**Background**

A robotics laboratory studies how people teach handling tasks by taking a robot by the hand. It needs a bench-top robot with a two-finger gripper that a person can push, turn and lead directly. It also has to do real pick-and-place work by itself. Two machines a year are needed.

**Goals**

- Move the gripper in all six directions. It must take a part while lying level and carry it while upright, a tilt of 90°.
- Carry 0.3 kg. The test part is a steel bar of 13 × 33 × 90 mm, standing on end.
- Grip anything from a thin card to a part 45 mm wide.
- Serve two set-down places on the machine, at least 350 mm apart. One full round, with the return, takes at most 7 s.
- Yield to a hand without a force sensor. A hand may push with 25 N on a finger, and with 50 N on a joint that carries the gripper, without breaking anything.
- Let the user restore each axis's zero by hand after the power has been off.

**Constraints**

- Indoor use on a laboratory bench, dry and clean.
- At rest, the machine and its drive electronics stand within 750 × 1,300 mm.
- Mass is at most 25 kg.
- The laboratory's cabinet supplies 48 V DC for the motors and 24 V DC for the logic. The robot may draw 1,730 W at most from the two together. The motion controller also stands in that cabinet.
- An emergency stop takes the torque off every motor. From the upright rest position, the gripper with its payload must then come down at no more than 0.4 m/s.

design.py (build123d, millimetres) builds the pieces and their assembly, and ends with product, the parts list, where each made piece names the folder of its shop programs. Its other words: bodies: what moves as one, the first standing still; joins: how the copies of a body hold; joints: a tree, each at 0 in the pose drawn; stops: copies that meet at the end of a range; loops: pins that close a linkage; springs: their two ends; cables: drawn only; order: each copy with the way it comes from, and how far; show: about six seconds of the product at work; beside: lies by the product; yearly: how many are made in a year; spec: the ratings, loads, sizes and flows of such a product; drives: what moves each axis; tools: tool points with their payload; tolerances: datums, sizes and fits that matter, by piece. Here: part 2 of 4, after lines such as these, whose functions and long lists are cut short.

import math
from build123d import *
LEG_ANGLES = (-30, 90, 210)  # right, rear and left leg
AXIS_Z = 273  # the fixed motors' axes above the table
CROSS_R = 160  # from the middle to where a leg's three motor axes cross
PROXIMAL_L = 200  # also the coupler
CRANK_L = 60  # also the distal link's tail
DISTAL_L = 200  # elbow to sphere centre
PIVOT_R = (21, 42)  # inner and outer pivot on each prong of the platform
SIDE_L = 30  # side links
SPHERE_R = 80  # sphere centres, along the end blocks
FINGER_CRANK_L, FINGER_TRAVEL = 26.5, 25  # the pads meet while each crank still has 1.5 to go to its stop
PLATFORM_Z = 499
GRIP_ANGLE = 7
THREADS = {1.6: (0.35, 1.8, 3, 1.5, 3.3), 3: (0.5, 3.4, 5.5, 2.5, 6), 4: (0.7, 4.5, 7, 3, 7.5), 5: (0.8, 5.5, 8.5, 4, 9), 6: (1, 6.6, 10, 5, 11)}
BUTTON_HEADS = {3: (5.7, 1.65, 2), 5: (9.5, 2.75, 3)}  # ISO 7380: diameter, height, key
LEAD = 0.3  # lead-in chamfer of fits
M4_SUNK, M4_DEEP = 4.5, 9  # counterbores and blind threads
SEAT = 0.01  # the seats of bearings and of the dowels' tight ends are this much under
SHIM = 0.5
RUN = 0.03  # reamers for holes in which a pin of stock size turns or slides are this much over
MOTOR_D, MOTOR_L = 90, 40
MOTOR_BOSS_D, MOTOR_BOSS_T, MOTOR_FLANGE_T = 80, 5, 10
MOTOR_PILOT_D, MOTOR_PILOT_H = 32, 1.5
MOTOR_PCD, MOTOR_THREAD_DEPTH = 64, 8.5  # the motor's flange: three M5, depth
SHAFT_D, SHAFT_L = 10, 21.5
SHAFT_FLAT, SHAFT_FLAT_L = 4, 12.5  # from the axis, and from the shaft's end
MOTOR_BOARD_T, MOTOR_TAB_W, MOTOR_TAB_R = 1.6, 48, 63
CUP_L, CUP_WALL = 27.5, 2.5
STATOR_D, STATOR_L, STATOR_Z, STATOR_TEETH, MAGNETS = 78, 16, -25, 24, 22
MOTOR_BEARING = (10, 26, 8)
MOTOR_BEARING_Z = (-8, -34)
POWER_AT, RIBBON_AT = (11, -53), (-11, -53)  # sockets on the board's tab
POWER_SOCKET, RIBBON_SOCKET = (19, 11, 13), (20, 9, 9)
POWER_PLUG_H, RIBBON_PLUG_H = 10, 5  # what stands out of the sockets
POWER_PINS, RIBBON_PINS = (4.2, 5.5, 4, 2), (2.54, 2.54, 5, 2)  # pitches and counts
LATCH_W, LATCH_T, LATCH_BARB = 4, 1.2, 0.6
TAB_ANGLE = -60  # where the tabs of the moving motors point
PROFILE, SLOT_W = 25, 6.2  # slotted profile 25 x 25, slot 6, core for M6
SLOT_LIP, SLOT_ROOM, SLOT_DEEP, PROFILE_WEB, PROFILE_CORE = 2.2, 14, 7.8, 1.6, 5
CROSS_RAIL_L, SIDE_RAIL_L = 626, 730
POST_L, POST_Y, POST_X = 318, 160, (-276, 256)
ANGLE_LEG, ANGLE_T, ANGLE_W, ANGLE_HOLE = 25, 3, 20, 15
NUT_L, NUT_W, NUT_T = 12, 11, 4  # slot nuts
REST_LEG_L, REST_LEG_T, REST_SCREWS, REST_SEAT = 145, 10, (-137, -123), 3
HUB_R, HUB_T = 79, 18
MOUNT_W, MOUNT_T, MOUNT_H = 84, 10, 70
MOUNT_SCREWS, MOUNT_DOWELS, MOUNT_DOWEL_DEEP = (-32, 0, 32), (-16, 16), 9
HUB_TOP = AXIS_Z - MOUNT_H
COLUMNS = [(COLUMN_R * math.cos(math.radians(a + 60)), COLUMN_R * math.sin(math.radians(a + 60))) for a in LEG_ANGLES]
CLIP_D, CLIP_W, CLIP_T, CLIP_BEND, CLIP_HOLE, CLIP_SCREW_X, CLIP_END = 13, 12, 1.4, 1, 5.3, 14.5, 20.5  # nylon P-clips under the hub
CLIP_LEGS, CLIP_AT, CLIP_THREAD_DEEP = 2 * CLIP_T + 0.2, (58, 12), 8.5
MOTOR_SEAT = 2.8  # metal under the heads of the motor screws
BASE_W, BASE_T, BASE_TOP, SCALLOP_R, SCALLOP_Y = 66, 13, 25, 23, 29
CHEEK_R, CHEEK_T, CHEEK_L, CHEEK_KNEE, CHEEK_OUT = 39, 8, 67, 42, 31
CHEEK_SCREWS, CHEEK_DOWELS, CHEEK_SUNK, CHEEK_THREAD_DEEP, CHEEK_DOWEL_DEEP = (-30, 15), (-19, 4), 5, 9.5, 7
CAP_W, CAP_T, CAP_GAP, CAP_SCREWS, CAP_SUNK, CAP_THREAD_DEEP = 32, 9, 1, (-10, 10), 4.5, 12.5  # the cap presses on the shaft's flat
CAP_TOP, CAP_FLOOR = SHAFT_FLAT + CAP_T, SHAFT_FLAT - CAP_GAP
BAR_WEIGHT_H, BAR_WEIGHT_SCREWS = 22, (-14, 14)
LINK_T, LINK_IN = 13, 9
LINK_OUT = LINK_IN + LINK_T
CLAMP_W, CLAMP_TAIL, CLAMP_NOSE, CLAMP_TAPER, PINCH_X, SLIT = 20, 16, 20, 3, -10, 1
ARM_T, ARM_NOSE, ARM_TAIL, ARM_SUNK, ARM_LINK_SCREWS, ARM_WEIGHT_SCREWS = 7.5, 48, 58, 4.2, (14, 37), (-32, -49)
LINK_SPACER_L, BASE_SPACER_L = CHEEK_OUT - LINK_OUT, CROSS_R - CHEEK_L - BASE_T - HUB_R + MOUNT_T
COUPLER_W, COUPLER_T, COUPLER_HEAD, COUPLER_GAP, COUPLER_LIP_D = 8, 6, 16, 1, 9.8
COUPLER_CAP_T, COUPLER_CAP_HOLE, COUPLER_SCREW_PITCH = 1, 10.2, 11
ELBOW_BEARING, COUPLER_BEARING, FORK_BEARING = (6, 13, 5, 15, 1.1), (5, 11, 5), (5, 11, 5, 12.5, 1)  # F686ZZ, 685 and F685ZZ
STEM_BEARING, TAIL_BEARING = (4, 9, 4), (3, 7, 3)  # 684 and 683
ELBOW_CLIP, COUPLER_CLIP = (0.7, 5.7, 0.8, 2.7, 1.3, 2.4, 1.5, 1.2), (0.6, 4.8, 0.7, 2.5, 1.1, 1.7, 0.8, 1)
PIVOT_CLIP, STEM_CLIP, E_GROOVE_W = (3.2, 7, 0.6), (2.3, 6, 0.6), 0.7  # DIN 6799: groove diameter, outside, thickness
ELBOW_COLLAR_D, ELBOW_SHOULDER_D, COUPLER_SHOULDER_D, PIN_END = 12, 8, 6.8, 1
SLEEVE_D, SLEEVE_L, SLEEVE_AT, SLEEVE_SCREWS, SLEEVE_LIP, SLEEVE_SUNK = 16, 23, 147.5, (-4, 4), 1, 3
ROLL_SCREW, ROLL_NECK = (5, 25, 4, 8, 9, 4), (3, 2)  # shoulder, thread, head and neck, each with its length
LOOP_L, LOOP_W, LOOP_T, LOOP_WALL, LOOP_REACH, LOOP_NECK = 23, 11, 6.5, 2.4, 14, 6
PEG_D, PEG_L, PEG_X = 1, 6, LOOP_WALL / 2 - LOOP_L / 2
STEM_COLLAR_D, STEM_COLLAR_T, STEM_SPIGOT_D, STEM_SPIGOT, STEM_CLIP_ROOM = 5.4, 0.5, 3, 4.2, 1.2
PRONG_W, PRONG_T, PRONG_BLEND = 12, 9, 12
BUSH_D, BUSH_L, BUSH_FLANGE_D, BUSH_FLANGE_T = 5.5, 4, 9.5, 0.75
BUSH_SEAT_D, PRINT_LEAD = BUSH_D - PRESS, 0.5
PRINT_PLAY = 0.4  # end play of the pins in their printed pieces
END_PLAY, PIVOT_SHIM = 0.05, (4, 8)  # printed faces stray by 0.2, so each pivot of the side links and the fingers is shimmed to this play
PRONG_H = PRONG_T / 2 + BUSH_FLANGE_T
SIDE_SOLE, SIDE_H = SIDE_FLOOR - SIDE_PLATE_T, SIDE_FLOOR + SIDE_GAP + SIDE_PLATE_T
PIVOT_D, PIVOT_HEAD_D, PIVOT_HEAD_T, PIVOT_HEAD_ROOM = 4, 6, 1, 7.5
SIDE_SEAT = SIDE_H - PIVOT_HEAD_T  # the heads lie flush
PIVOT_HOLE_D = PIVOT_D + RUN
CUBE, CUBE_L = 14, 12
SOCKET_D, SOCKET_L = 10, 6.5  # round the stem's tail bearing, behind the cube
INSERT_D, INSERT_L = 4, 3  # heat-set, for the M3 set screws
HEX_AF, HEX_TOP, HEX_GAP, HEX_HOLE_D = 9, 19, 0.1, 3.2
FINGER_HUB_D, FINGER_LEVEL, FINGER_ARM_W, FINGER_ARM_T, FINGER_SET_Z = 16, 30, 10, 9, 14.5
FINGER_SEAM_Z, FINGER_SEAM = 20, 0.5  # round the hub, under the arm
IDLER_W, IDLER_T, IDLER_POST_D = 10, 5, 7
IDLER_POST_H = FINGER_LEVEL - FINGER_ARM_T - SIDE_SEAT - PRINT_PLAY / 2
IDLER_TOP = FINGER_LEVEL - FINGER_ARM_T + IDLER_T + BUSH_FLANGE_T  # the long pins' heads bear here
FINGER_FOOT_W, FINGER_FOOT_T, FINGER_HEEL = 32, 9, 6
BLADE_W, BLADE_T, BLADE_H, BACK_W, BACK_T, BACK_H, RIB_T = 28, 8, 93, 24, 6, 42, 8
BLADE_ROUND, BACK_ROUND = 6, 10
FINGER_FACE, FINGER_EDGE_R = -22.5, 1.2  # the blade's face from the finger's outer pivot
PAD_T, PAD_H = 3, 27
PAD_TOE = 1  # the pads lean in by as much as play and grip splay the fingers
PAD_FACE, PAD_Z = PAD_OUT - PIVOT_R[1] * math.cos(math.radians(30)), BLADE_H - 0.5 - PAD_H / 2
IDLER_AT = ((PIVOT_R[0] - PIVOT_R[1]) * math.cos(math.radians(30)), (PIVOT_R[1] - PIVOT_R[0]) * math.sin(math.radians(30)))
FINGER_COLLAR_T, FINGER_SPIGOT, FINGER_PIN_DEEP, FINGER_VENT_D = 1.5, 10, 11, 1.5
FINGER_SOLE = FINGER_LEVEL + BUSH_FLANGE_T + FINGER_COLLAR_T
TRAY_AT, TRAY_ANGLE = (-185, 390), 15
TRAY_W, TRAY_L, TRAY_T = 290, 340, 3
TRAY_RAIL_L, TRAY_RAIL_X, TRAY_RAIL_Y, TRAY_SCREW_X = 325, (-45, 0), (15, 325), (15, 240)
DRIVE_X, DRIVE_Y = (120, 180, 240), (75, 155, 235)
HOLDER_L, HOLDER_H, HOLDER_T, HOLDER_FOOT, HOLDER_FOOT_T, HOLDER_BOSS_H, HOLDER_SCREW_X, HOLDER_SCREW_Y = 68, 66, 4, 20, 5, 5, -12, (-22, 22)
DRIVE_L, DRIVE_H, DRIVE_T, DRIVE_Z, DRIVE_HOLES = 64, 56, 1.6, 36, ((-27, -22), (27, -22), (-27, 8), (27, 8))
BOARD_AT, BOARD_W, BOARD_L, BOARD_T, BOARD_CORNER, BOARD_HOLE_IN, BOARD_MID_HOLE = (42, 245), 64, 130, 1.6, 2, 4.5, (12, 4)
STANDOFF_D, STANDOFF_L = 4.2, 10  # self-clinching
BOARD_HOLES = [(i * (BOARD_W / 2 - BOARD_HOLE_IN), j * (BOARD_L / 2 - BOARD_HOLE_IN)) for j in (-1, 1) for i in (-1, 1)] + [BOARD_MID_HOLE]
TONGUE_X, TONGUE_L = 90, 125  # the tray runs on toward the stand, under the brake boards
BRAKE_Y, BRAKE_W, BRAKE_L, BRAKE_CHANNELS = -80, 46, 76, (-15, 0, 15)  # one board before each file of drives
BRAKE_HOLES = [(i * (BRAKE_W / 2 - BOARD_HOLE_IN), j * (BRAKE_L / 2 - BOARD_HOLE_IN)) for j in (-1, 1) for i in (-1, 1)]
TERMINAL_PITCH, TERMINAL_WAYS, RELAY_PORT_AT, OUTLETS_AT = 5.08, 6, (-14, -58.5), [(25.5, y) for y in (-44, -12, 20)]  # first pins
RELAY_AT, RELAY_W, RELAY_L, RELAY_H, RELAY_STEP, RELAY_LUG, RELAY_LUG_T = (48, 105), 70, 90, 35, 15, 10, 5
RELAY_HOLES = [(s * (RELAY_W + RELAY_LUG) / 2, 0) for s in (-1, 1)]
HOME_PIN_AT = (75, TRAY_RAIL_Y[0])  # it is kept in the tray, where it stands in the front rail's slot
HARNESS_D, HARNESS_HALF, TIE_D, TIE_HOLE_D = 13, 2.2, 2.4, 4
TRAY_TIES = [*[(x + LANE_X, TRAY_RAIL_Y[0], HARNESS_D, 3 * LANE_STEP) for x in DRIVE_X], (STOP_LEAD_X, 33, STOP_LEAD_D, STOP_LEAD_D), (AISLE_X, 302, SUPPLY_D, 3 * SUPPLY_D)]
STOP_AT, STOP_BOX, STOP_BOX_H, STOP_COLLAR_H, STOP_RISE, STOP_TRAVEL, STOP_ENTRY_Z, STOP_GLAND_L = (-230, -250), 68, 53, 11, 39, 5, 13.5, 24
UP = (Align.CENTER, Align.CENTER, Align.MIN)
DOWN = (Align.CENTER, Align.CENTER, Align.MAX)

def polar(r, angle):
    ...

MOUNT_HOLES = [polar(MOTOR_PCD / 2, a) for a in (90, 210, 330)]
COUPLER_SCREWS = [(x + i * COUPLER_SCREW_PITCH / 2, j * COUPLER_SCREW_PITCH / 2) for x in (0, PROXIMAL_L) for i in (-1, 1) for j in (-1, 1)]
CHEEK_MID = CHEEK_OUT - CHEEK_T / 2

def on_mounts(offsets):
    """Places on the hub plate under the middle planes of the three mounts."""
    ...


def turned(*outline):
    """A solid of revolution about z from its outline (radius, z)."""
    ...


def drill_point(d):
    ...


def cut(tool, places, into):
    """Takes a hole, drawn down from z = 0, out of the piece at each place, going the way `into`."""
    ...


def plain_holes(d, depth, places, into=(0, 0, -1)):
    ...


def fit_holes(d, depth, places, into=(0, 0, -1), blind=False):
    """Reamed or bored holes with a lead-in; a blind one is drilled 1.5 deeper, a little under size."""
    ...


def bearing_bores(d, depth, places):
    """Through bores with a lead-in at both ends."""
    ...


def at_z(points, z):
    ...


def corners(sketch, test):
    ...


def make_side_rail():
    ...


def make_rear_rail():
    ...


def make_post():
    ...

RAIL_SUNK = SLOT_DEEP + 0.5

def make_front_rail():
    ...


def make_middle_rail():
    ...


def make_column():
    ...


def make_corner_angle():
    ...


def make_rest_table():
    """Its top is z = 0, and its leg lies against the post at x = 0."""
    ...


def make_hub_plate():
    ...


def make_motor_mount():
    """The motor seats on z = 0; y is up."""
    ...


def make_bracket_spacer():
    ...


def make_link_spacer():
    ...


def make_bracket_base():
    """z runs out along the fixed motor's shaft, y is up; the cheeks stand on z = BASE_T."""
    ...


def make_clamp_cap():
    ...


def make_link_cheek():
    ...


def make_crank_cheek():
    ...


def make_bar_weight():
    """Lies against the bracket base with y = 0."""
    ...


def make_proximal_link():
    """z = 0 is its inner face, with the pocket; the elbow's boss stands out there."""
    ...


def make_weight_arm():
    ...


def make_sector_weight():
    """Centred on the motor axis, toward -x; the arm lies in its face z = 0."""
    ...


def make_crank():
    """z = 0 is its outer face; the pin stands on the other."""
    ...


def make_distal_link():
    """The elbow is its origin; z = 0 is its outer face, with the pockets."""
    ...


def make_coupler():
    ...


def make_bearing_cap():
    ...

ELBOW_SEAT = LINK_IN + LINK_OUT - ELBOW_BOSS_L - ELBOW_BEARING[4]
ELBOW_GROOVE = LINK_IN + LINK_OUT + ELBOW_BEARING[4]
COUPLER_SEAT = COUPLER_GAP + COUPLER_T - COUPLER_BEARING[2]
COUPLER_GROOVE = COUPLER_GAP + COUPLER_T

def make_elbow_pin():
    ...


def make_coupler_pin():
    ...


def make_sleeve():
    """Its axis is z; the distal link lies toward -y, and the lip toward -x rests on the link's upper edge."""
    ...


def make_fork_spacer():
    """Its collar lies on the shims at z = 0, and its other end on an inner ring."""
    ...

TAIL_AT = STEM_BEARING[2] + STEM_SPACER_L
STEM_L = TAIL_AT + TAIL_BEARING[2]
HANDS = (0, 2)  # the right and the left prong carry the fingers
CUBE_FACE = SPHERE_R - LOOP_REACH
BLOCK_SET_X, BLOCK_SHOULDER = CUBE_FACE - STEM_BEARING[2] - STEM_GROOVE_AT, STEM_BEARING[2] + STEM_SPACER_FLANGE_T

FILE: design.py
TAIL_SEAT_D, TAIL_SEAT_DEEP = TAIL_BEARING[1] - SEAT, STEM_L + STEM_CLIP_ROOM  # the reamed seat runs on past the clip, which turns with the stem


def make_end_block():
    """Lies along x as its prong does, with the same pivots."""
    with BuildPart() as block:
        with Locations((CUBE_FACE - CUBE_L / 2, 0)):
            Box(CUBE_L, CUBE, CUBE)
        fillet(block.edges(), 0.9)
        with BuildSketch():
            with Locations(((PIVOT_R[0] + CUBE_FACE - CUBE_L) / 2, 0)):
                SlotCenterToCenter(CUBE_FACE - CUBE_L - PIVOT_R[0], PRONG_W)
        extrude(amount=PRONG_T / 2, both=True)
        with Locations(Plane.YZ.offset(CUBE_FACE - CUBE_L)):
            Cylinder(SOCKET_D / 2, SOCKET_L, align=DOWN)
        bearing_bores(BUSH_SEAT_D, PRONG_T, [(r, 0, PRONG_T / 2) for r in PIVOT_R])
        fit_holes(STEM_BEARING[1] - SEAT, BLOCK_SHOULDER, [(CUBE_FACE, 0, 0)], (-1, 0, 0))  # a light push fit, about 50 N for both bearings
        fit_holes(TAIL_SEAT_D, TAIL_SEAT_DEEP - BLOCK_SHOULDER, [(CUBE_FACE - BLOCK_SHOULDER, 0, 0)], (-1, 0, 0))
        cut(turned((0, 0), (TAIL_SEAT_D / 2, 0), (0, -drill_point(TAIL_SEAT_D))), [(CUBE_FACE - TAIL_SEAT_DEEP, 0, 0)], (-1, 0, 0))
        plain_holes(INSERT_D, INSERT_L, [(BLOCK_SET_X, 0, CUBE / 2)])  # once the insert is in and cold, the tail seat's reamer is passed under it again by hand
        plain_holes(THREADS[3][1], CUBE / 2, [(BLOCK_SET_X, 0, CUBE / 2)])
    return block.part


def make_finger_crank():
    """In the platform's heights; its six-sided socket takes the driving link, and the arm points along +x."""
    r = FINGER_HUB_D / 2
    with BuildPart() as crank:
        add(turned((0, SIDE_H), (r, SIDE_H), (r, FINGER_SEAM_Z - FINGER_SEAM), (r - FINGER_SEAM, FINGER_SEAM_Z), (r, FINGER_SEAM_Z + FINGER_SEAM), (r, FINGER_LEVEL), (0, FINGER_LEVEL)))
        with BuildSketch(Plane.XY.offset(FINGER_LEVEL)):
            with Locations((FINGER_CRANK_L / 2, 0)):
                SlotCenterToCenter(FINGER_CRANK_L, FINGER_ARM_W)
        extrude(amount=-FINGER_ARM_T)
        chamfer(crank.edges().group_by(Axis.Z)[-1], 0.8)
        with BuildSketch(Plane.XY.offset(SIDE_H)):
            RegularPolygon(HEX_AF / 2 + HEX_GAP, 6, major_radius=False, rotation=30)
        extrude(amount=HEX_TOP + 2 - SIDE_H, mode=Mode.SUBTRACT)
        chamfer(crank.faces().sort_by(Axis.Z)[0].inner_wires()[0].edges(), PRINT_LEAD)
        plain_holes(PIVOT_HEAD_ROOM, FINGER_LEVEL - IDLER_TOP, [(0, 0, FINGER_LEVEL)])
        fit_holes(PIVOT_HOLE_D, IDLER_TOP - HEX_TOP, [(0, 0, IDLER_TOP)])
        bearing_bores(BUSH_SEAT_D, FINGER_ARM_T, [(FINGER_CRANK_L, 0, FINGER_LEVEL)])
        plain_holes(INSERT_D, FINGER_HUB_D / 2, [(-FINGER_HUB_D / 2, 0, FINGER_SET_Z)], (1, 0, 0))
    return crank.part


def make_finger_idler():
    """Its arm lies on z = 0; the post under it stands on the inner link."""
    with BuildPart() as idler:
        with BuildSketch():
            with Locations((FINGER_CRANK_L / 2, 0)):
                SlotCenterToCenter(FINGER_CRANK_L, IDLER_W)
        extrude(amount=IDLER_T)
        with Locations((FINGER_CRANK_L, 0)):
            Cylinder(IDLER_W / 2, FINGER_ARM_T, align=UP)
        chamfer(idler.edges().group_by(Axis.Z)[0], 0.4)
        Cylinder(IDLER_POST_D / 2, IDLER_POST_H, align=DOWN)
        bearing_bores(BUSH_SEAT_D, FINGER_ARM_T, [(FINGER_CRANK_L, 0, FINGER_ARM_T)])
        fit_holes(BUSH_SEAT_D, BUSH_L, [(0, 0, IDLER_T)])
        fit_holes(PIVOT_HOLE_D, IDLER_T - BUSH_L + IDLER_POST_H, [(0, 0, IDLER_T - BUSH_L)])
    return idler.part


FINGER_HOLES = [(0, 0), IDLER_AT, (IDLER_AT[0], -IDLER_AT[1])]  # both hands use the same finger
PAD_SEAT = Pos(PAD_FACE + PAD_T, 0, PAD_Z) * Rot(0, -PAD_TOE, 0)


def make_finger():
    """Stands on z = 0 over the crank's pin, and grips toward -x."""
    back = FINGER_FACE + BLADE_T + BACK_T
    with BuildPart() as finger:
        with BuildSketch() as foot:
            with Locations((FINGER_FACE, 0)):
                Rectangle(FINGER_HEEL - FINGER_FACE, FINGER_FOOT_W, align=(Align.MIN, Align.CENTER))
            fillet(corners(foot, lambda v: v.X > 0), 8)
        extrude(amount=FINGER_FOOT_T)
        fillet([e for e in finger.edges().group_by(Axis.Z)[-1] if e.center().X > FINGER_FACE + 1], FINGER_EDGE_R)
        for width, height, depth, radius in ((BLADE_W, BLADE_H, BLADE_T, BLADE_ROUND), (BACK_W, BACK_H, BLADE_T + BACK_T, BACK_ROUND)):
            with BuildSketch(Plane.YZ.offset(FINGER_FACE)) as plate:
                Rectangle(width, height, align=(Align.CENTER, Align.MIN))
                fillet(corners(plate, lambda v: v.Y > 1), radius)
            slab = extrude(amount=depth, mode=Mode.PRIVATE)
            add(slab.fillet(FINGER_EDGE_R, [e for e in slab.edges().group_by(Axis.X)[-1] if e.center().Z > 1]))
        with BuildSketch(Plane.XZ):
            Polygon((back, FINGER_FOOT_T), (FINGER_HEEL - FINGER_EDGE_R - 0.5, FINGER_FOOT_T), (back, BACK_H - FINGER_EDGE_R), align=None)
        extrude(amount=RIB_T / 2, both=True)
        with Locations(PAD_SEAT * Pos(0, 0, -PAD_H / 2 - 0.2)):
            Box(PAD_T, FINGER_FOOT_W, 2 * PAD_H, align=(Align.MAX, Align.CENTER, Align.MIN), mode=Mode.SUBTRACT)
        fit_holes(PIVOT_HOLE_D, FINGER_PIN_DEEP, at_z(FINGER_HOLES, 0), (0, 0, 1))
        cut(turned((0, 0), (PIVOT_D / 2, 0), (0, -drill_point(PIVOT_D))), at_z(FINGER_HOLES, FINGER_PIN_DEEP), (0, 0, 1))
        plain_holes(FINGER_VENT_D, FINGER_PIN_DEEP, [(x + PIVOT_D / 2, y, 0) for x, y in FINGER_HOLES], (0, 0, 1))  # lets air and glue out beside the pin
    return finger.part


def make_finger_pad():
    """Closed-cell sponge rubber, soft enough to lie flat on the part."""
    with BuildPart() as pad:
        with BuildSketch() as outline:
            Rectangle(BLADE_W - 1, PAD_H, align=(Align.CENTER, Align.MAX))
            fillet(corners(outline, lambda v: v.Y > -1), 5.5)
            fillet(corners(outline, lambda v: v.Y < 1 - PAD_H), 1)
        extrude(amount=PAD_T)
    return pad.part


# from head or collar to the clip's groove: over a side link, over a link with its finger crank or idler, and over a finger's two bushes and its shims
PIVOT_GRIP, LONG_PIVOT_GRIP = (top - SIDE_SOLE + PRINT_PLAY for top in (SIDE_SEAT, IDLER_TOP))
FINGER_STACK = FINGER_ARM_T + 2 * BUSH_FLANGE_T + END_PLAY + SHIM
FINGER_GRIP = FINGER_STACK + PIVOT_CLIP[2] - E_GROOVE_W
PIVOT_TAIL = E_GROOVE_W + PIN_END


def pin_shank(grip):
    """The outline from the tip, past the clip's groove, up to the head at z = 0."""
    r, groove, tip = PIVOT_D / 2, PIVOT_CLIP[0] / 2, -grip - PIVOT_TAIL
    return [(0, tip), (r - LEAD, tip), (r, tip + LEAD), (r, -grip - E_GROOVE_W), (groove, -grip - E_GROOVE_W), (groove, -grip), (r, -grip), (r, 0), (PIVOT_HEAD_D / 2, 0)]


def make_pivot_pin():
    return turned(*pin_shank(PIVOT_GRIP), (PIVOT_HEAD_D / 2, PIVOT_HEAD_T), (0, PIVOT_HEAD_T))


def make_long_pivot_pin():
    return turned(*pin_shank(LONG_PIVOT_GRIP), (PIVOT_HEAD_D / 2, PIVOT_HEAD_T), (0, PIVOT_HEAD_T))


def make_finger_pin():
    """Glued into the finger up to its collar."""
    r, top = PIVOT_D / 2, FINGER_COLLAR_T + FINGER_SPIGOT
    return turned(*pin_shank(FINGER_GRIP), (PIVOT_HEAD_D / 2, FINGER_COLLAR_T), (r, FINGER_COLLAR_T), (r, top - LEAD), (r - LEAD, top), (0, top))


# ================================================================ drive tray
DRIVE_PLACES = [(x, y) for y in DRIVE_Y for x in DRIVE_X]
TRAY_SCREWS = [(x, y) for y in TRAY_RAIL_Y for x in TRAY_SCREW_X]
HOLDER_SCREWS = [(x + HOLDER_SCREW_X, y + dy) for x, y in DRIVE_PLACES for dy in HOLDER_SCREW_Y]
RELAY_SCREWS = [(RELAY_AT[0] + x, RELAY_AT[1] + y) for x, y in RELAY_HOLES]
STANDOFFS = [(BOARD_AT[0] + x, BOARD_AT[1] + y) for x, y in BOARD_HOLES] + [(file + x, BRAKE_Y + y) for file in DRIVE_X for x, y in BRAKE_HOLES]


def make_tray():
    with BuildPart() as tray:
        with BuildSketch() as outline:
            Polygon((0, 0), (TONGUE_X, 0), (TONGUE_X, -TONGUE_L), (TRAY_W, -TONGUE_L), (TRAY_W, TRAY_L), (0, TRAY_L), align=None)
            fillet(outline.vertices(), 5)
            with Locations(*TRAY_SCREWS, HOME_PIN_AT):
                Circle(THREADS[5][1] / 2, mode=Mode.SUBTRACT)
            with Locations(*HOLDER_SCREWS, *RELAY_SCREWS):
                Circle(3 / 2, mode=Mode.SUBTRACT)  # M3
            with Locations(*STANDOFFS):
                Circle(STANDOFF_D / 2, mode=Mode.SUBTRACT)
            with Locations(*[(x + s * (width + TIE_D) / 2, y) for x, y, width, _ in TRAY_TIES for s in (-1, 1)]):
                Circle(TIE_HOLE_D / 2, mode=Mode.SUBTRACT)
        extrude(amount=TRAY_T)
    return tray.part


def make_drive_holder():
    """An upright with four bosses toward +x, and a ribbed foot toward -x."""
    with BuildPart() as holder:
        with BuildSketch(Plane.YZ) as plate:
            Rectangle(HOLDER_L, HOLDER_H, align=(Align.CENTER, Align.MIN))
            fillet(corners(plate, lambda v: v.Y > 1), 8)
        extrude(amount=-HOLDER_T)
        Box(HOLDER_FOOT, HOLDER_L, HOLDER_FOOT_T, align=(Align.MAX, Align.CENTER, Align.MIN))
        with BuildSketch(Plane.XZ):
            Polygon((-HOLDER_T, HOLDER_FOOT_T), (-HOLDER_T, HOLDER_H / 2), (-HOLDER_FOOT, HOLDER_FOOT_T), align=None)
        extrude(amount=HOLDER_T / 2, both=True)
        with BuildSketch(Plane.YZ):
            with Locations(*[(y, DRIVE_Z + z) for y, z in DRIVE_HOLES]):
                Circle(4)
        extrude(amount=HOLDER_BOSS_H)
        plain_holes(2.4, HOLDER_BOSS_H + HOLDER_T, [(HOLDER_BOSS_H, y, DRIVE_Z + z) for y, z in DRIVE_HOLES], (-1, 0, 0))
        plain_holes(THREADS[3][1], HOLDER_FOOT_T, [(HOLDER_SCREW_X, y, HOLDER_FOOT_T) for y in HOLDER_SCREW_Y])
    return holder.part


def circuit_board(width, length, holes):
    with BuildPart() as board:
        with BuildSketch():
            RectangleRounded(width, length, BOARD_CORNER)
            with Locations(*holes):
                Circle(1.6, mode=Mode.SUBTRACT)
        extrude(amount=BOARD_T)
    return board.part


def make_power_board():
    return circuit_board(BOARD_W, BOARD_L, BOARD_HOLES)


def make_brake_board():
    return circuit_board(BRAKE_W, BRAKE_L, BRAKE_HOLES)


# ================================================================ bought: the motor, with its flange face at z = 0 and its shaft along +z
def make_motor_flange():
    bore, neck, end = MOTOR_BEARING[1] / 2, MOTOR_PILOT_D / 2, MOTOR_BEARING_Z[1]
    front, rear = MOTOR_BEARING_Z[0], end + MOTOR_BEARING[2]
    with BuildPart() as flange:
        add(turned((bore, MOTOR_PILOT_H), (bore, front), (bore - 1.5, front), (bore - 1.5, rear), (bore, rear), (bore, end), (neck, end), (neck, -MOTOR_FLANGE_T), (MOTOR_D / 2, -MOTOR_FLANGE_T),
                   (MOTOR_D / 2, -MOTOR_BOSS_T - 1), (MOTOR_D / 2 - 1, -MOTOR_BOSS_T), (MOTOR_BOSS_D / 2, -MOTOR_BOSS_T), (MOTOR_BOSS_D / 2, 0), (neck - 0.01, 0), (neck - 0.01, MOTOR_PILOT_H)))
        plain_holes(5, MOTOR_THREAD_DEPTH, at_z(MOUNT_HOLES, 0))
    return flange.part


def make_motor_board():
    """Carries the Hall sensors and the encoder's coils."""
    with BuildPart() as board:
        with BuildSketch(Plane.XY.offset(-MOTOR_FLANGE_T)):
            Circle(MOTOR_D / 2 - 0.5)
            Rectangle(MOTOR_TAB_W, MOTOR_D, align=(Align.CENTER, Align.MAX))
            Circle(MOTOR_TAB_R, mode=Mode.INTERSECT)
            Circle(MOTOR_PILOT_D / 2, mode=Mode.SUBTRACT)
        extrude(amount=-MOTOR_BOARD_T)
        for at, pins in ((POWER_AT, POWER_PINS), (RIBBON_AT, RIBBON_PINS)):
            with Locations((*at, -MOTOR_FLANGE_T)):
                with GridLocations(*pins):
                    Cone(0.3 * pins[0], 0.1 * pins[0], 1.5, align=UP)  # the sockets' solder joints
    return board.part


def make_motor_stator():
    with BuildPart() as stator:
        with BuildSketch(Plane.XY.offset(STATOR_Z)):
            Circle(STATOR_D / 2)
            with PolarLocations(0, STATOR_TEETH, start_angle=180 / STATOR_TEETH):
                Polygon((24, -1.2), (37, -2.9), (37, -1), (40, -1), (40, 1), (37, 1), (37, 2.9), (24, 1.2), align=None, mode=Mode.SUBTRACT)
            Circle(MOTOR_PILOT_D / 2, mode=Mode.SUBTRACT)
        extrude(amount=STATOR_L / 2, both=True)
    return stator.part


def make_motor_winding():
    with BuildPart() as winding:
        with Locations((0, 0, STATOR_Z)):
            with PolarLocations(31, STATOR_TEETH):
                Box(10, 6.4, STATOR_L + 5)
                Box(10, 4, STATOR_L, mode=Mode.SUBTRACT)
        with BuildSketch(Plane.XY.offset(STATOR_Z + STATOR_L / 2 + 1)):  # the leads from coil to coil
            Circle(27)
            Circle(24, mode=Mode.SUBTRACT)
        extrude(amount=2)
    return winding.part


def make_motor_rotor():
    r, back, shaft = MOTOR_D / 2, -MOTOR_L, SHAFT_D / 2
    with BuildPart() as rotor:
        add(turned((0, back + 1), (1.2, back), (shaft - 0.4, back), (shaft, back + 0.4), (shaft + 0.4, back), (r - 1, back), (r, back + 1), (r, back + CUP_L), (r - CUP_WALL, back + CUP_L), (r - CUP_WALL, back + CUP_WALL),
                   (shaft + 2, back + CUP_WALL), (shaft + 2, MOTOR_BEARING_Z[1]), (shaft, MOTOR_BEARING_Z[1]), (shaft, SHAFT_L - 0.5), (shaft - 0.5, SHAFT_L), (0, SHAFT_L)))
        with Locations((0, SHAFT_FLAT, SHAFT_L)):
            Box(SHAFT_D, SHAFT_D, SHAFT_FLAT_L, align=(Align.CENTER, Align.MIN, Align.MAX), mode=Mode.SUBTRACT)
    return rotor.part


def make_motor_magnets():
    with BuildPart() as magnets:
        with BuildSketch(Plane.XY.offset(STATOR_Z)):
            Circle(MOTOR_D / 2 - CUP_WALL)
            Circle(STATOR_D / 2 + 0.6, mode=Mode.SUBTRACT)
            with PolarLocations(STATOR_D / 2, MAGNETS):
                Rectangle(5.6, 1.5, mode=Mode.SUBTRACT)
        extrude(amount=STATOR_L / 2, both=True)
    return magnets.part


def make_motor_bearing():
    with BuildPart() as bearing:
        add(make_outer_ring(*MOTOR_BEARING))
        add(make_inner_ring(*MOTOR_BEARING))
    return bearing.part


def socket_shell(width, depth, height):
    """A shrouded header that hangs from z = 0, with a keyway."""
    with BuildPart() as socket:
        Box(width, depth, height, align=DOWN)
        with Locations((0, 0, -2)):
            Box(width - 2, depth - 2.4, height, align=DOWN, mode=Mode.SUBTRACT)
            with Locations((0, depth / 2)):
                Box(4.2, 3, height, align=DOWN, mode=Mode.SUBTRACT)
    return socket.part


def plug_body(width, depth, height, out):
    """The keyed plug of that socket, in the socket's coordinates."""
    with BuildPart() as plug:
        with Locations((0, 0, -2)):
            Box(width - 2.1, depth - 2.5, height, align=DOWN)
            with Locations((0, depth / 2 - 1)):
                Box(4, 2, height, align=DOWN)
        with Locations((0, 0, -height - 0.2)):
            Box(width - 1, depth, out - 0.2, align=DOWN)
    return plug.part


def make_power_socket():
    """With a ramp on its outer side, for the plug's latch."""
    _, depth, height = POWER_SOCKET
    with BuildPart() as socket:
        add(socket_shell(*POWER_SOCKET))
        with BuildSketch(Plane.YZ):
            with Locations((-depth / 2, -height)):
                Polygon((0, 1), (0, 4), (-LATCH_BARB, 4), (-LATCH_BARB, 3), align=None)
        extrude(amount=LATCH_W / 2, both=True)
    return socket.part


def make_power_plug():
    """Its latch hooks behind the socket's ramp."""
    (_, depth, height), inner, outer = POWER_SOCKET, -LATCH_BARB - 0.1, -LATCH_BARB - 0.1 - LATCH_T
    with BuildPart() as plug:
        add(plug_body(*POWER_SOCKET, POWER_PLUG_H))
        with BuildSketch(Plane.YZ):
            with Locations((-depth / 2, -height)):
                Polygon((0, -3.5), (0, -2), (inner, -2), (inner, 4.05), (-0.05, 4.05), (-0.05, 4.5), (inner, 6), (outer, 6), (outer, -3.5), align=None)
        extrude(amount=LATCH_W / 2, both=True)
    return plug.part


def make_ribbon_socket():
    """A latch at each end hooks over the plug."""
    width, _, height = RIBBON_SOCKET
    wall, inner, outer, barb, top = width / 2, width / 2 + 0.3, width / 2 + 0.3 + LATCH_T, (width - 1) / 2 - LATCH_BARB, -height - RIBBON_PLUG_H - 0.05
    with BuildPart() as socket:
        add(socket_shell(*RIBBON_SOCKET))
        with BuildSketch(Plane.XZ):
            Polygon((wall, 0), (wall, -2), (inner, -2), (inner, top), (barb, top), (barb, top - 0.4), (inner, top - 2.5), (outer, top - 2.5), (outer, 0), align=None)
            mirror(about=Plane.YZ)
        extrude(amount=LATCH_W / 2, both=True)
    return socket.part


def make_ribbon_plug():
    """The ribbon is folded back under a strain-relief bail, which takes its pull off the contacts."""
    width, depth, height = RIBBON_SOCKET
    with BuildPart() as plug:
        add(plug_body(*RIBBON_SOCKET, RIBBON_PLUG_H))
        with Locations((0, 0, -height - RIBBON_PLUG_H)):
            Box(width - 3, depth - 3, 3, align=DOWN)
    return plug.part


# ================================================================ bought: standard parts
def hex_socket(key, top, depth):
    with Locations((0, 0, top)):
        add(Solid.extrude(Face(Wire.make_polygon([polar(key / math.sqrt(3), a) for a in range(0, 360, 60)])), (0, 0, -depth)), mode=Mode.SUBTRACT)


def make_cap_screw(d, length):
    _, _, head, key, _ = THREADS[d]
    with BuildPart() as screw:
        add(turned((0, -length), (0.38 * d, -length), (d / 2, 0.12 * d - length), (d / 2, 0), (head / 2, 0), (head / 2, 0.9 * d), (head / 2 - 0.08 * d, d), (0, d)))
        hex_socket(key, d, 0.55 * d)
    return screw.part


def make_button_screw(d, length):
    head, height, key = BUTTON_HEADS[d]
    with BuildPart() as screw:
        with BuildSketch(Plane.XZ):
            with BuildLine():
                Polyline((0.2 * head, height), (0, height), (0, -length), (d / 2, -length), (d / 2, 0), (head / 2, 0), (head / 2, 0.15 * height))
                RadiusArc((head / 2, 0.15 * height), (0.2 * head, height), -0.6 * head)
            make_face()
        revolve(axis=Axis.Z)
        hex_socket(key, height, 0.6 * height)
    return screw.part


def make_tapping_screw():
    with BuildPart() as screw:
        add(turned((0, -9.5), (1.45, -8), (1.45, 0), (2.8, 0), (2.8, 1.4), (1.8, 2.4), (0, 2.4)))
        with Locations((0, 0, 2.4)):
            with PolarLocations(0, 2, angular_range=180):
                Box(3, 0.7, 2.4, mode=Mode.SUBTRACT)
    return screw.part


def make_set_screw(d, length):
    with BuildPart() as screw:
        add(turned((0, -length), (0.38 * d, -length), (d / 2, 0.12 * d - length), (d / 2, 0), (0, 0)))
        hex_socket(d / 2, 0, 0.4 * length)
    return screw.part


def make_insert():
    return turned((3 / 2, 0), (INSERT_D / 2, 0), (INSERT_D / 2, -INSERT_L), (3 / 2, -INSERT_L))


def make_roll_screw():
    """Shoulder screw; its head bears on z = 0."""
    (shoulder, length, thread, tip, head, height), (neck, relief) = ROLL_SCREW, ROLL_NECK
    with BuildPart() as screw:
        add(turned((0, -length - tip), (0.38 * thread, -length - tip), (thread / 2, 0.12 * thread - length - tip), (thread / 2, -length - relief), (neck / 2, -length - relief), (neck / 2, -length),
                   (shoulder / 2 - 0.01, -length), (shoulder / 2 - 0.01, 0), (head / 2, 0), (head / 2, height - 0.3), (head / 2 - 0.3, height), (0, height)))
        hex_socket(2.5, height, 2)
    return screw.part


def make_dowel(d, length):
    return turned((0, 0), (0.4 * d, 0), (d / 2, 0.1 * d), (d / 2, length - 0.1 * d), (0.4 * d, length), (0, length))


def make_inner_ring(bore, outside, width, *flange):
    r = (bore + 0.32 * (outside - bore)) / 2
    return turned((bore / 2, 0), (r, 0), (r, width), (bore / 2, width))


def make_outer_ring(bore, outside, width, flange_d=0, flange_t=0):
    """With its shields; a flange lies at z = 0."""
    r, rim = ((bore + share * (outside - bore)) / 2 for share in (0.32, 0.82))
    foot = [(flange_d / 2, 0), (flange_d / 2, flange_t), (outside / 2, flange_t)] if flange_d else [(outside / 2, 0)]
    return turned((r, 0.3), (rim, 0.3), (rim, 0), *foot, (outside / 2, width), (rim, width), (rim, width - 0.3), (r, width - 0.3))


def make_circlip(thickness, groove, _, lug, back, wide, gap, hole):
    inner, across = groove / 2, gap / 2 + wide / 2
    with BuildPart() as ring:
        with BuildSketch():
            with Locations((0, 0.2 * back)):
                Circle(inner + 0.8 * back)
            with Locations((-across, -0.6 * inner), (across, -0.6 * inner)):
                Rectangle(wide, inner + lug, align=(Align.CENTER, Align.MAX))
            Circle(inner + lug, mode=Mode.INTERSECT)
            Circle(inner, mode=Mode.SUBTRACT)
            Rectangle(gap, inner + 2 * lug, align=(Align.CENTER, Align.MAX), mode=Mode.SUBTRACT)
            down = math.sqrt((inner + lug - hole) ** 2 - across**2)
            with Locations((-across, -down), (across, -down)):
                Circle(hole / 2, mode=Mode.SUBTRACT)
        extrude(amount=thickness)
    return ring.part


def make_e_clip(groove, outside, thickness):
    """Its mouth opens toward -x."""
    with BuildPart() as clip:
        with BuildSketch():
            Circle(outside / 2)
            Circle(groove / 2, mode=Mode.SUBTRACT)
            Rectangle(outside, 0.85 * groove, align=(Align.MAX, Align.CENTER), mode=Mode.SUBTRACT)
        extrude(amount=thickness)
    return clip.part


def make_shim(bore, outside):
    return turned(((bore + RUN) / 2, 0), (outside / 2, 0), (outside / 2, SHIM), ((bore + RUN) / 2, SHIM))


def make_spring_pin():
    with BuildPart() as pin:
        Cylinder(PEG_D / 2, PEG_L)
        Hole(0.3 * PEG_D)
    return pin.part


def make_bush():
    """Its flange bears on z = 0."""
    r, low = (PIVOT_D + 0.04) / 2, BUSH_FLANGE_T - BUSH_L
    return turned((r, low), (BUSH_D / 2 - 0.2, low), (BUSH_D / 2, low + 0.3), (BUSH_D / 2, 0), (BUSH_FLANGE_D / 2, 0), (BUSH_FLANGE_D / 2, BUSH_FLANGE_T), (r, BUSH_FLANGE_T))


def make_slot_nut():
    """Its shoulders bear under the lips at z = 0; the slot runs along x."""
    half = [(NUT_W / 2 - 1.5, -NUT_T), (NUT_W / 2, 1.5 - NUT_T), (NUT_W / 2, 0), (SLOT_W / 2 - 0.15, 0), (SLOT_W / 2 - 0.15, 1)]
    with BuildPart() as nut:
        with BuildSketch(Plane.YZ):
            Polygon(*half, *[(-y, z) for y, z in half[::-1]], align=None)
        extrude(amount=NUT_L / 2, both=True)
        Hole(5 / 2)
    return nut.part


def make_standoff():
    return turned((3 / 2, 0), (STANDOFF_D / 2, 0), (STANDOFF_D / 2, STANDOFF_L), (3 / 2, STANDOFF_L))


def make_cable_clip():
    """Its lower leg lies on z = 0, the harness runs along y, and the screw stands toward +x."""
    r, bend, centre, upper = (CLIP_D + CLIP_T) / 2, CLIP_BEND + CLIP_T / 2, CLIP_D / 2 + CLIP_T, CLIP_LEGS - CLIP_T / 2
    fall = math.degrees(math.asin((centre - upper - bend) / (r + bend)))
    knee = polar(r + bend, fall)[0]
    with BuildPart() as clip:
        with BuildLine(Plane.XZ) as path:
            Line((CLIP_END, CLIP_T / 2), (0, CLIP_T / 2))
            CenterArc((0, centre), r, -90, -270 - fall)
            CenterArc((knee, upper + bend), bend, 180 - fall, 90 + fall)
            Line((knee, upper), (CLIP_END, upper))
        with BuildSketch(Plane((CLIP_END, 0, CLIP_T / 2), (0, 1, 0), (-1, 0, 0))):
            Rectangle(CLIP_W, CLIP_T)
        sweep(path=path.line)
        plain_holes(CLIP_HOLE, CLIP_LEGS, [(CLIP_SCREW_X, 0, CLIP_LEGS)])
        fillet(clip.edges().filter_by(Axis.Z).group_by(Axis.X)[-1], 0.4 * CLIP_W)
    return clip.part

def make_drive_board():
    """Upright, with its parts toward +x."""
    with BuildPart() as drive:
        Box(DRIVE_T, DRIVE_L, DRIVE_H, align=(Align.MIN, Align.CENTER, Align.CENTER))
        with Locations(Plane.YZ.offset(DRIVE_T)):
            with Locations((-8, -17)):
                with GridLocations(8, 9, 3, 2):
                    Box(5, 6, 1, align=UP)  # the bridge
            with Locations((-8, 2)):
                Box(12, 12, 1.6, align=UP)
            with Locations((13, -16), (13, -3)):
                Cylinder(5, 12, align=UP)
        plain_holes(3.2, DRIVE_T, [(DRIVE_T, y, z) for y, z in DRIVE_HOLES], (-1, 0, 0))
    return drive.part


TERMINAL_T, TERMINAL_H = 11, 13


def make_drive_terminals():
    """The row of plug-in terminals along the drive's upper edge."""
    with BuildPart() as row:
        with Locations((DRIVE_T, 0, DRIVE_H / 2)):
            Box(TERMINAL_T, DRIVE_L - 2, TERMINAL_H, align=(Align.MIN, Align.CENTER, Align.MAX))
        with Locations(*[(DRIVE_T + TERMINAL_T, y, DRIVE_H / 2) for y in (-15, 0.5, 9, 17)]):
            Box(TERMINAL_T, 1, TERMINAL_H, align=(Align.MAX, Align.CENTER, Align.CENTER), mode=Mode.SUBTRACT)
    return row.part


def make_safety_relay():
    """A low housing with a row of terminals on each end and two fixing lugs."""
    with BuildPart() as relay:
        Box(RELAY_W, RELAY_L, RELAY_STEP, align=UP)
        Box(RELAY_W, RELAY_L - 2 * RELAY_STEP, RELAY_H, align=UP)
        fillet(relay.edges().group_by(Axis.Z)[-1], 2)
        with BuildSketch():
            SlotOverall(RELAY_W + 2 * RELAY_LUG, RELAY_LUG)
        extrude(amount=RELAY_LUG_T)
        plain_holes(THREADS[3][1], RELAY_LUG_T, at_z(RELAY_HOLES, RELAY_LUG_T))
        with Locations((0, 0, RELAY_STEP)):
            with GridLocations(TERMINAL_PITCH, RELAY_L - RELAY_STEP, 12, 2):
                Hole(1.8, 3)
    return relay.part


def make_stop_box():
    with BuildPart() as box:  # stands within the operator's reach
        Box(STOP_BOX, STOP_BOX, STOP_BOX_H, align=UP)
        fillet(box.edges().filter_by(Axis.Z), 7)
        fillet(box.edges().group_by(Axis.Z)[-1], 2)
        with Locations((0, 0, STOP_BOX_H)):
            Cylinder(29.5 / 2, STOP_COLLAR_H, align=UP)
        plain_holes(18.2, 14, [(0, 0, STOP_BOX_H + STOP_COLLAR_H)])
        with Locations(Plane((0, STOP_BOX / 2, STOP_ENTRY_Z), z_dir=(0, 1, 0))):
            Cylinder(12, STOP_GLAND_L, align=UP)  # cable gland M20
    return box.part


def make_stop_head():
    with BuildPart() as head:
        with Locations((0, 0, STOP_RISE)):
            Cylinder(20, 19, align=DOWN)
        fillet(head.edges().group_by(Axis.Z)[-1], 8)
        with Locations((0, 0, STOP_TRAVEL - 2)):
            Cylinder(9, 18, align=UP)
    return head.part


# ================================================================ where the pieces stand
def solve_leg(angle, platform, side):
    """The bracket's swing and the directions of the proximal and the distal link that bring a leg to its sphere centre."""
    sphere = platform * Rot(0, 0, angle) * Pos(SPHERE_R, 0) * Pos(*polar(SIDE_L, 90 + side))
    x, y, z = ((Rot(0, 0, angle) * Pos(CROSS_R, 0, AXIS_Z)).inverse() * sphere).position
    span = math.sqrt(x * x + y * y + z * z)
    toward = math.degrees(math.atan2(math.hypot(y, z), x))
    lag = math.degrees(math.acos((span**2 + PROXIMAL_L**2 - DISTAL_L**2) / (2 * span * PROXIMAL_L)))
    lead = math.degrees(math.acos((span**2 + DISTAL_L**2 - PROXIMAL_L**2) / (2 * span * DISTAL_L)))
    return math.degrees(math.atan2(-y, z)), toward - lag, toward + lead


def frame_at(origin, x, z):
    return Plane(origin, x, z).location


FLIP = Rot(0, 180, 0)
Z_TO_X, Z_TO_Y = Rot(0, 90, 0), Rot(-90, 0, 0)
PLATFORM = Pos(0, 0, PLATFORM_Z)
SIDES = (GRIP_ANGLE, 0, -GRIP_ANGLE)  # the three pairs of side links, from square to their prongs
POSE = [solve_leg(a, PLATFORM, side) for a, side in zip(LEG_ANGLES, SIDES)]

# stand
CROSS_RAIL_Y = (COLUMNS[2][1], COLUMNS[0][1], POST_Y)
CROSS_RAILS = [frame_at((-CROSS_RAIL_L / 2, y, PROFILE / 2), (0, 1, 0), (1, 0, 0)) for y in CROSS_RAIL_Y]
SIDE_RAILS = [Pos(s * (CROSS_RAIL_L + PROFILE) / 2, -SIDE_RAIL_L / 2, PROFILE / 2) * Z_TO_Y for s in (-1, 1)]
ANGLES = [frame_at((s * CROSS_RAIL_L / 2, y - PROFILE / 2, PROFILE / 2), (-s, 0, 0), (0, 0, s)) for y in CROSS_RAIL_Y for s in (-1, 1)]
ANGLES += [frame_at((s * CROSS_RAIL_L / 2, POST_Y + PROFILE / 2, PROFILE / 2), (-s, 0, 0), (0, 0, -s)) for s in (-1, 1)]  # so that the posts can't twist their rail
RAIL_ANGLES = len(ANGLES)
ANGLES += [frame_at((x + s * PROFILE / 2, POST_Y, PROFILE), (s, 0, 0), (0, -s, 0)) for x in POST_X for s in (-1, 1)]
RESTS = [Pos(x, POST_Y, PROFILE + POST_L) * Rot(0, 0, turn) * Pos(PROFILE / 2, 0) for x, turn in zip(POST_X, (0, 180))]
TRAY = Pos(*TRAY_AT, PROFILE) * Rot(0, 0, TRAY_ANGLE)
# each seat lies on a profile's face, with x along the slot
SEATS = [p * seat for p in ANGLES for seat in (frame_at((ANGLE_HOLE, 0, 0), (1, 0, 0), (0, 1, 0)), frame_at((0, ANGLE_HOLE, 0), (0, 1, 0), (1, 0, 0)))]
SEATS += [p * frame_at((0, 0, z), (0, 0, 1), (1, 0, 0)) for p in RESTS for z in REST_SCREWS]
SEATS += [TRAY * Pos(x, y) for x, y in TRAY_SCREWS]

# hub; a mount's z runs out along its motor's shaft
HUB = Pos(0, 0, HUB_TOP - HUB_T)
MOUNTS = [Rot(0, 0, a) * frame_at((HUB_R - MOUNT_T, 0, AXIS_Z), (0, 1, 0), (1, 0, 0)) for a in LEG_ANGLES]

# legs; x points outward, y up the leg's plane, and z toward the proximal link's motor
LEGS = [Rot(0, 0, a) * Pos(CROSS_R, 0, AXIS_Z) * Rot(90 + swing, 0, 0) for a, (swing, _, _) in zip(LEG_ANGLES, POSE)]
BASES = [p * Pos(-CHEEK_L - BASE_T, 0) * Z_TO_X for p in LEGS]
MOTORS = [m for mount, p in zip(MOUNTS, LEGS) for m in (mount, p * Pos(0, 0, CHEEK_OUT) * Rot(0, 0, TAB_ANGLE + 90) * FLIP, p * Pos(0, 0, -CHEEK_OUT) * Rot(0, 0, TAB_ANGLE + 90))]
POWER_PORTS = [p * Pos(*POWER_AT, -MOTOR_FLANGE_T - MOTOR_BOARD_T) for p in MOTORS]
RIBBON_PORTS = [p * Pos(*RIBBON_AT, -MOTOR_FLANGE_T - MOTOR_BOARD_T) for p in MOTORS]
PROXIMALS = [p * Rot(0, 0, lift) for p, (_, lift, _) in zip(LEGS, POSE)]
ARMS = [p * Pos(0, 0, LINK_IN - ARM_T) for p in PROXIMALS]
CRANKS = [p * Rot(0, 0, reach - 180) for p, (_, _, reach) in zip(LEGS, POSE)]
DISTALS = [p * Pos(PROXIMAL_L, 0) * Rot(0, 0, reach - lift) for p, (_, lift, reach) in zip(PROXIMALS, POSE)]
COUPLERS = [p * Pos(CRANK_L, 0, COUPLER_GAP - LINK_IN) * Rot(0, 0, 180 + lift - reach) for p, (_, lift, reach) in zip(CRANKS, POSE)]
CLAMPS = [c * Pos(PINCH_X, CLAMP_W / 2, side * (LINK_IN + LINK_T / 2)) * Z_TO_Y for pair in zip(PROXIMALS, CRANKS) for c, side in zip(pair, (1, -1))]
# each rotor stands with its flat toward its cap or set screw
ROTORS = [r for base, p, c in zip(BASES, PROXIMALS, CRANKS) for r in (base * Pos(0, 0, -BASE_SPACER_L), p * Pos(0, 0, CHEEK_OUT) * FLIP, c * Pos(0, 0, -CHEEK_OUT))]
ELBOW_PINS = [p * Pos(0, 0, -LINK_IN) for p in DISTALS]
ELBOW_BEARINGS = [p * q for p in ELBOW_PINS for q in (Pos(0, 0, ELBOW_SEAT), Pos(0, 0, ELBOW_GROOVE) * FLIP)]
COUPLER_PINS = [q for c, d in zip(CRANKS, DISTALS) for q in (c * Pos(CRANK_L, 0, -LINK_IN), d * Pos(-CRANK_L, 0, -LINK_IN))]

# spherical joints
SLEEVES = [p * frame_at((SLEEVE_AT, 0, 0), (0, 1, 0), (1, 0, 0)) for p in DISTALS]
FORK_BEARINGS = [p * q for p in SLEEVES for q in (Pos(0, 0, -SLEEVE_L / 2), Pos(0, 0, SLEEVE_L / 2) * FLIP)]
FORKS = [p * Pos(DISTAL_L, 0) * Rot(90, 0, 0) for p in DISTALS]
CROSSES = [p * Pos(DISTAL_L, 0) * Rot(0, 0, 180 - reach) * Rot(90, 0, 0) for p, (_, _, reach) in zip(DISTALS, POSE)]
STEMS = [p * Pos(LOOP_REACH, 0) * Z_TO_X for p in CROSSES]
TAILS = [p * Pos(0, 0, TAIL_AT) for p in STEMS]

# platform
PRONGS = [PLATFORM * Rot(0, 0, a) for a in LEG_ANGLES]
INNER_LINKS, OUTER_LINKS = ([p * Pos(r, 0) * Rot(0, 0, 90 + side) for p, side in zip(PRONGS, SIDES)] for r in PIVOT_R)
BLOCKS = [p * Pos(*polar(SIDE_L, 90 + side)) for p, side in zip(PRONGS, SIDES)]
IDLERS, FINGER_CRANKS = ([Pos(links[i].position) * Rot(0, 0, 90 + SIDES[i]) for i in HANDS] for links in (INNER_LINKS, OUTER_LINKS))
FINGERS = [Pos((p * Pos(FINGER_CRANK_L, 0, FINGER_SOLE)).position) * Rot(0, 0, turn) for p, turn in zip(FINGER_CRANKS, (0, 180))]
FINGER_PIVOTS = [p * Pos(FINGER_CRANK_L, 0, FINGER_LEVEL) for p in FINGER_CRANKS + IDLERS]
PLAIN_LINKS, DRIVING_LINKS = INNER_LINKS + [OUTER_LINKS[1]], [OUTER_LINKS[i] for i in HANDS]
LINKS = PLAIN_LINKS + DRIVING_LINKS
PRONG_BUSHES = [p * Pos(r, 0) * q for p in PRONGS + BLOCKS for r in PIVOT_R for q in (Pos(0, 0, PRONG_T / 2), Pos(0, 0, -PRONG_T / 2) * FLIP)]
FINGER_BUSHES = [p * q for p in FINGER_PIVOTS for q in (Pos(), Pos(0, 0, -FINGER_ARM_T) * FLIP)]
# short pins: each link's at its end block, then the rear links' at the frame; long pins and finger pins: the finger cranks', then the idlers'
OVER_LINK = Pos(0, 0, SIDE_SEAT + PRINT_PLAY / 2)
LINK_PINS = [p * Pos(SIDE_L, 0) * OVER_LINK for p in LINKS] + [links[1] * OVER_LINK for links in (INNER_LINKS, OUTER_LINKS)]
LONG_PINS, FINGER_PINS = [p * Pos(0, 0, IDLER_TOP + PRINT_PLAY / 2) for p in FINGER_CRANKS + IDLERS], [p * Pos(0, 0, BUSH_FLANGE_T) for p in FINGER_PIVOTS]
PIVOT_SHIMS = [Pos(p.position.X, p.position.Y, PLATFORM_Z + PRONG_H) for p in LINK_PINS + LONG_PINS] + [p * Pos(0, 0, -FINGER_STACK) for p in FINGER_PINS]
PIVOT_CLIPS = [p * Pos(0, 0, -grip - E_GROOVE_W) for pins, grip in ((LINK_PINS, PIVOT_GRIP), (LONG_PINS, LONG_PIVOT_GRIP), (FINGER_PINS, FINGER_GRIP)) for p in pins]

# drive tray
HOLDERS = [TRAY * Pos(x, y, TRAY_T) for x, y in DRIVE_PLACES]
DRIVES = [p * Pos(HOLDER_BOSS_H, 0, DRIVE_Z) for p in HOLDERS]
BOARD = TRAY * Pos(*BOARD_AT, STANDOFF_L)
BRAKES = [TRAY * Pos(x, BRAKE_Y, STANDOFF_L) for x in DRIVE_X]
RELAY = TRAY * Pos(*RELAY_AT, TRAY_T)
STOP = Pos(*STOP_AT)

# the moving motors' harnesses are clipped under the hub; the fixed motors' leave over its two rear edges, each in a tie
CLIPS = [Rot(0, 0, a) * frame_at((CLIP_AT[0], s * CLIP_AT[1], HUB_TOP - HUB_T), (0, s, 0), (0, 0, -1)) for a in LEG_ANGLES for s in (-1, 1)]
HUB_EXITS = [Rot(0, 0, a) * Pos(0, across) for a, across in ((150, 0), (30, 9), (30, -9))]
TIES = [gap * frame_at((HUB_R + 32, 0, HUB_TOP - 25), (0, -1, 0), (1, 0, 0)) for gap in HUB_EXITS]


def copies(piece, places):
    return [place * piece for place in places]


if __name__ == "__main__":
    assembly = Compound(children=[
        CROSS_RAILS[0] * make_front_rail(),  # Front rail-1
        CROSS_RAILS[1] * make_middle_rail(),  # Middle rail-1
        CROSS_RAILS[2] * make_rear_rail(),  # Rear rail-1
        *copies(make_side_rail(), SIDE_RAILS),  # Side rail
        *copies(make_column(), [Pos(x, y, PROFILE) for x, y in COLUMNS]),  # Column
        *copies(make_post(), [Pos(x, POST_Y, PROFILE) for x in POST_X]),  # Post
        *copies(make_corner_angle(), ANGLES),  # Corner angle
        *copies(make_rest_table(), RESTS),  # Rest table
        *copies(make_slot_nut(), [p * Pos(0, 0, -SLOT_LIP) for p in SEATS]),  # Slot nut
        *copies(make_button_screw(5, 10), [p * Pos(0, 0, ANGLE_T) for p in SEATS]),  # Frame screw
        *copies(make_cap_screw(6, 30), [Pos(x, y, RAIL_SUNK) * FLIP for x, y in COLUMNS] + [Pos(x, y, HUB_TOP) for x, y in COLUMNS]),  # Column screw
        HUB * make_hub_plate(),  # Hub plate-1
        *copies(make_motor_mount(), MOUNTS),  # Motor mount
        *copies(make_cap_screw(4, 20), [HUB * Pos(x, y, M4_SUNK) * FLIP for x, y in on_mounts(MOUNT_SCREWS)]),  # Mount screw
        *copies(make_dowel(4, 16), [Pos(x, y, HUB_TOP - 8) for x, y in on_mounts(MOUNT_DOWELS)]),  # Mount dowel
        *copies(make_cable_clip(), CLIPS),  # Cable clip
        *copies(make_button_screw(5, 10), [p * Pos(CLIP_SCREW_X, 0, CLIP_LEGS) for p in CLIPS]),  # Cable clip screw
        *copies(make_motor_flange(), MOTORS),  # Motor flange
        *copies(make_motor_board(), MOTORS),  # Motor encoder board
        *copies(make_motor_stator(), MOTORS),  # Motor stator
        *copies(make_motor_winding(), MOTORS),  # Motor winding
        *copies(make_motor_bearing(), [p * Pos(0, 0, z) for p in MOTORS for z in MOTOR_BEARING_Z]),  # Motor bearing
        *copies(make_motor_rotor(), ROTORS),  # Motor rotor
        *copies(make_motor_magnets(), ROTORS),  # Motor magnets
        *copies(make_power_socket(), POWER_PORTS),  # Motor power socket
        *copies(make_ribbon_socket(), RIBBON_PORTS),  # Motor encoder socket
        *copies(make_power_plug(), POWER_PORTS),  # Power plug
        *copies(make_ribbon_plug(), RIBBON_PORTS),  # Encoder plug
        *copies(make_cap_screw(5, 10), [p * Pos(x, y, MOTOR_SEAT) for p in MOTORS for x, y in MOUNT_HOLES]),  # Motor screw
        *copies(make_bracket_spacer(), ROTORS[::3]),  # Bracket spacer
        *copies(make_link_spacer(), [p for m, p in enumerate(ROTORS) if m % 3]),  # Link spacer
        *copies(make_bracket_base(), BASES),  # Bracket base
        *copies(make_clamp_cap(), BASES),  # Clamp cap
        *copies(make_cap_screw(5, 16), [p * Pos(x, CAP_TOP - CAP_SUNK, BASE_T / 2) * Z_TO_Y for p in BASES for x in CAP_SCREWS]),  # Clamp screw
        *copies(make_link_cheek(), [p * Pos(0, 0, CHEEK_OUT) for p in LEGS]),  # Link cheek
        *copies(make_crank_cheek(), [p * Pos(0, 0, -CHEEK_OUT) for p in LEGS]),  # Crank cheek
        *copies(make_cap_screw(4, 16), [p * Pos(s * CHEEK_MID, y, CHEEK_SUNK) * FLIP for p in BASES for s in (-1, 1) for y in CHEEK_SCREWS]),  # Cheek screw
        *copies(make_dowel(3, 12), [p * Pos(s * CHEEK_MID, y, BASE_T - 6) for p in BASES for s in (-1, 1) for y in CHEEK_DOWELS]),  # Cheek dowel
        *copies(make_bar_weight(), [p * Pos(0, -CHEEK_R) for p in BASES]),  # Bar counterweight
        *copies(make_cap_screw(4, 25), [p * Pos(x, M4_SUNK - CHEEK_R - BAR_WEIGHT_H, BASE_T / 2) * Rot(90, 0, 0) for p in BASES for x in BAR_WEIGHT_SCREWS]),  # Weight screw
        *copies(make_proximal_link(), [p * Pos(0, 0, LINK_IN) for p in PROXIMALS]),  # Proximal link
        *copies(make_weight_arm(), ARMS),  # Weight arm
        *copies(make_sector_weight(), ARMS),  # Sector counterweight
        *copies(make_cap_screw(4, 12), [p * Pos(x, 0, ARM_SUNK) * FLIP for p in ARMS for x in ARM_LINK_SCREWS + ARM_WEIGHT_SCREWS]),  # Arm screw
        *copies(make_crank(), [p * Pos(0, 0, -LINK_OUT) for p in CRANKS]),  # Crank
        *copies(make_cap_screw(4, 20), CLAMPS),  # Pinch screw
        *copies(make_set_screw(4, 6), [p * Pos(-PINCH_X, 0) for p in CLAMPS]),  # Shaft set screw
        *copies(make_distal_link(), [p * Pos(0, 0, -LINK_OUT) for p in DISTALS]),  # Distal link
        *copies(make_elbow_pin(), ELBOW_PINS),  # Elbow pin
        *copies(make_inner_ring(*ELBOW_BEARING), ELBOW_BEARINGS),  # Elbow bearing inner ring
        *copies(make_outer_ring(*ELBOW_BEARING), ELBOW_BEARINGS),  # Elbow bearing outer ring
        *copies(make_circlip(*ELBOW_CLIP), [p * Pos(0, 0, ELBOW_GROOVE + 0.05) for p in ELBOW_PINS]),  # Elbow circlip
        *copies(make_coupler(), COUPLERS),  # Coupler
        *copies(make_bearing_cap(), [p * Pos(x, 0, COUPLER_T) for p in COUPLERS for x in (0, PROXIMAL_L)]),  # Bearing cap
        *copies(make_cap_screw(1.6, 5), [p * Pos(x, y, COUPLER_T + COUPLER_CAP_T) for p in COUPLERS for x, y in COUPLER_SCREWS]),  # Bearing cap screw
        *copies(make_coupler_pin(), COUPLER_PINS),  # Coupler pin
        *copies(make_inner_ring(*COUPLER_BEARING), [p * Pos(0, 0, COUPLER_SEAT) for p in COUPLER_PINS]),  # Coupler bearing inner ring
        *copies(make_outer_ring(*COUPLER_BEARING), [p * Pos(0, 0, COUPLER_SEAT) for p in COUPLER_PINS]),  # Coupler bearing outer ring
        *copies(make_circlip(*COUPLER_CLIP), [p * Pos(0, 0, COUPLER_GROOVE + 0.05) for p in COUPLER_PINS]),  # Coupler circlip
        *copies(make_sleeve(), SLEEVES),  # Sleeve
        *copies(make_cap_screw(3, 14), [p * Pos(SLEEVE_AT + x, 0, SLEEVE_SUNK - LINK_OUT) * FLIP for p in DISTALS for x in SLEEVE_SCREWS]),  # Sleeve screw
        *copies(make_inner_ring(*FORK_BEARING), FORK_BEARINGS),  # Fork bearing inner ring
        *copies(make_outer_ring(*FORK_BEARING), FORK_BEARINGS),  # Fork bearing outer ring
        *copies(make_roll_screw(), [p * FLIP for p in FORK_BEARINGS[::2]]),  # Fork shoulder screw
        *copies(make_fork_spacer(), [p * q * Pos(0, 0, SHIM / 2) for p in SLEEVES for q in (FLIP, Pos())]),  # Fork spacer
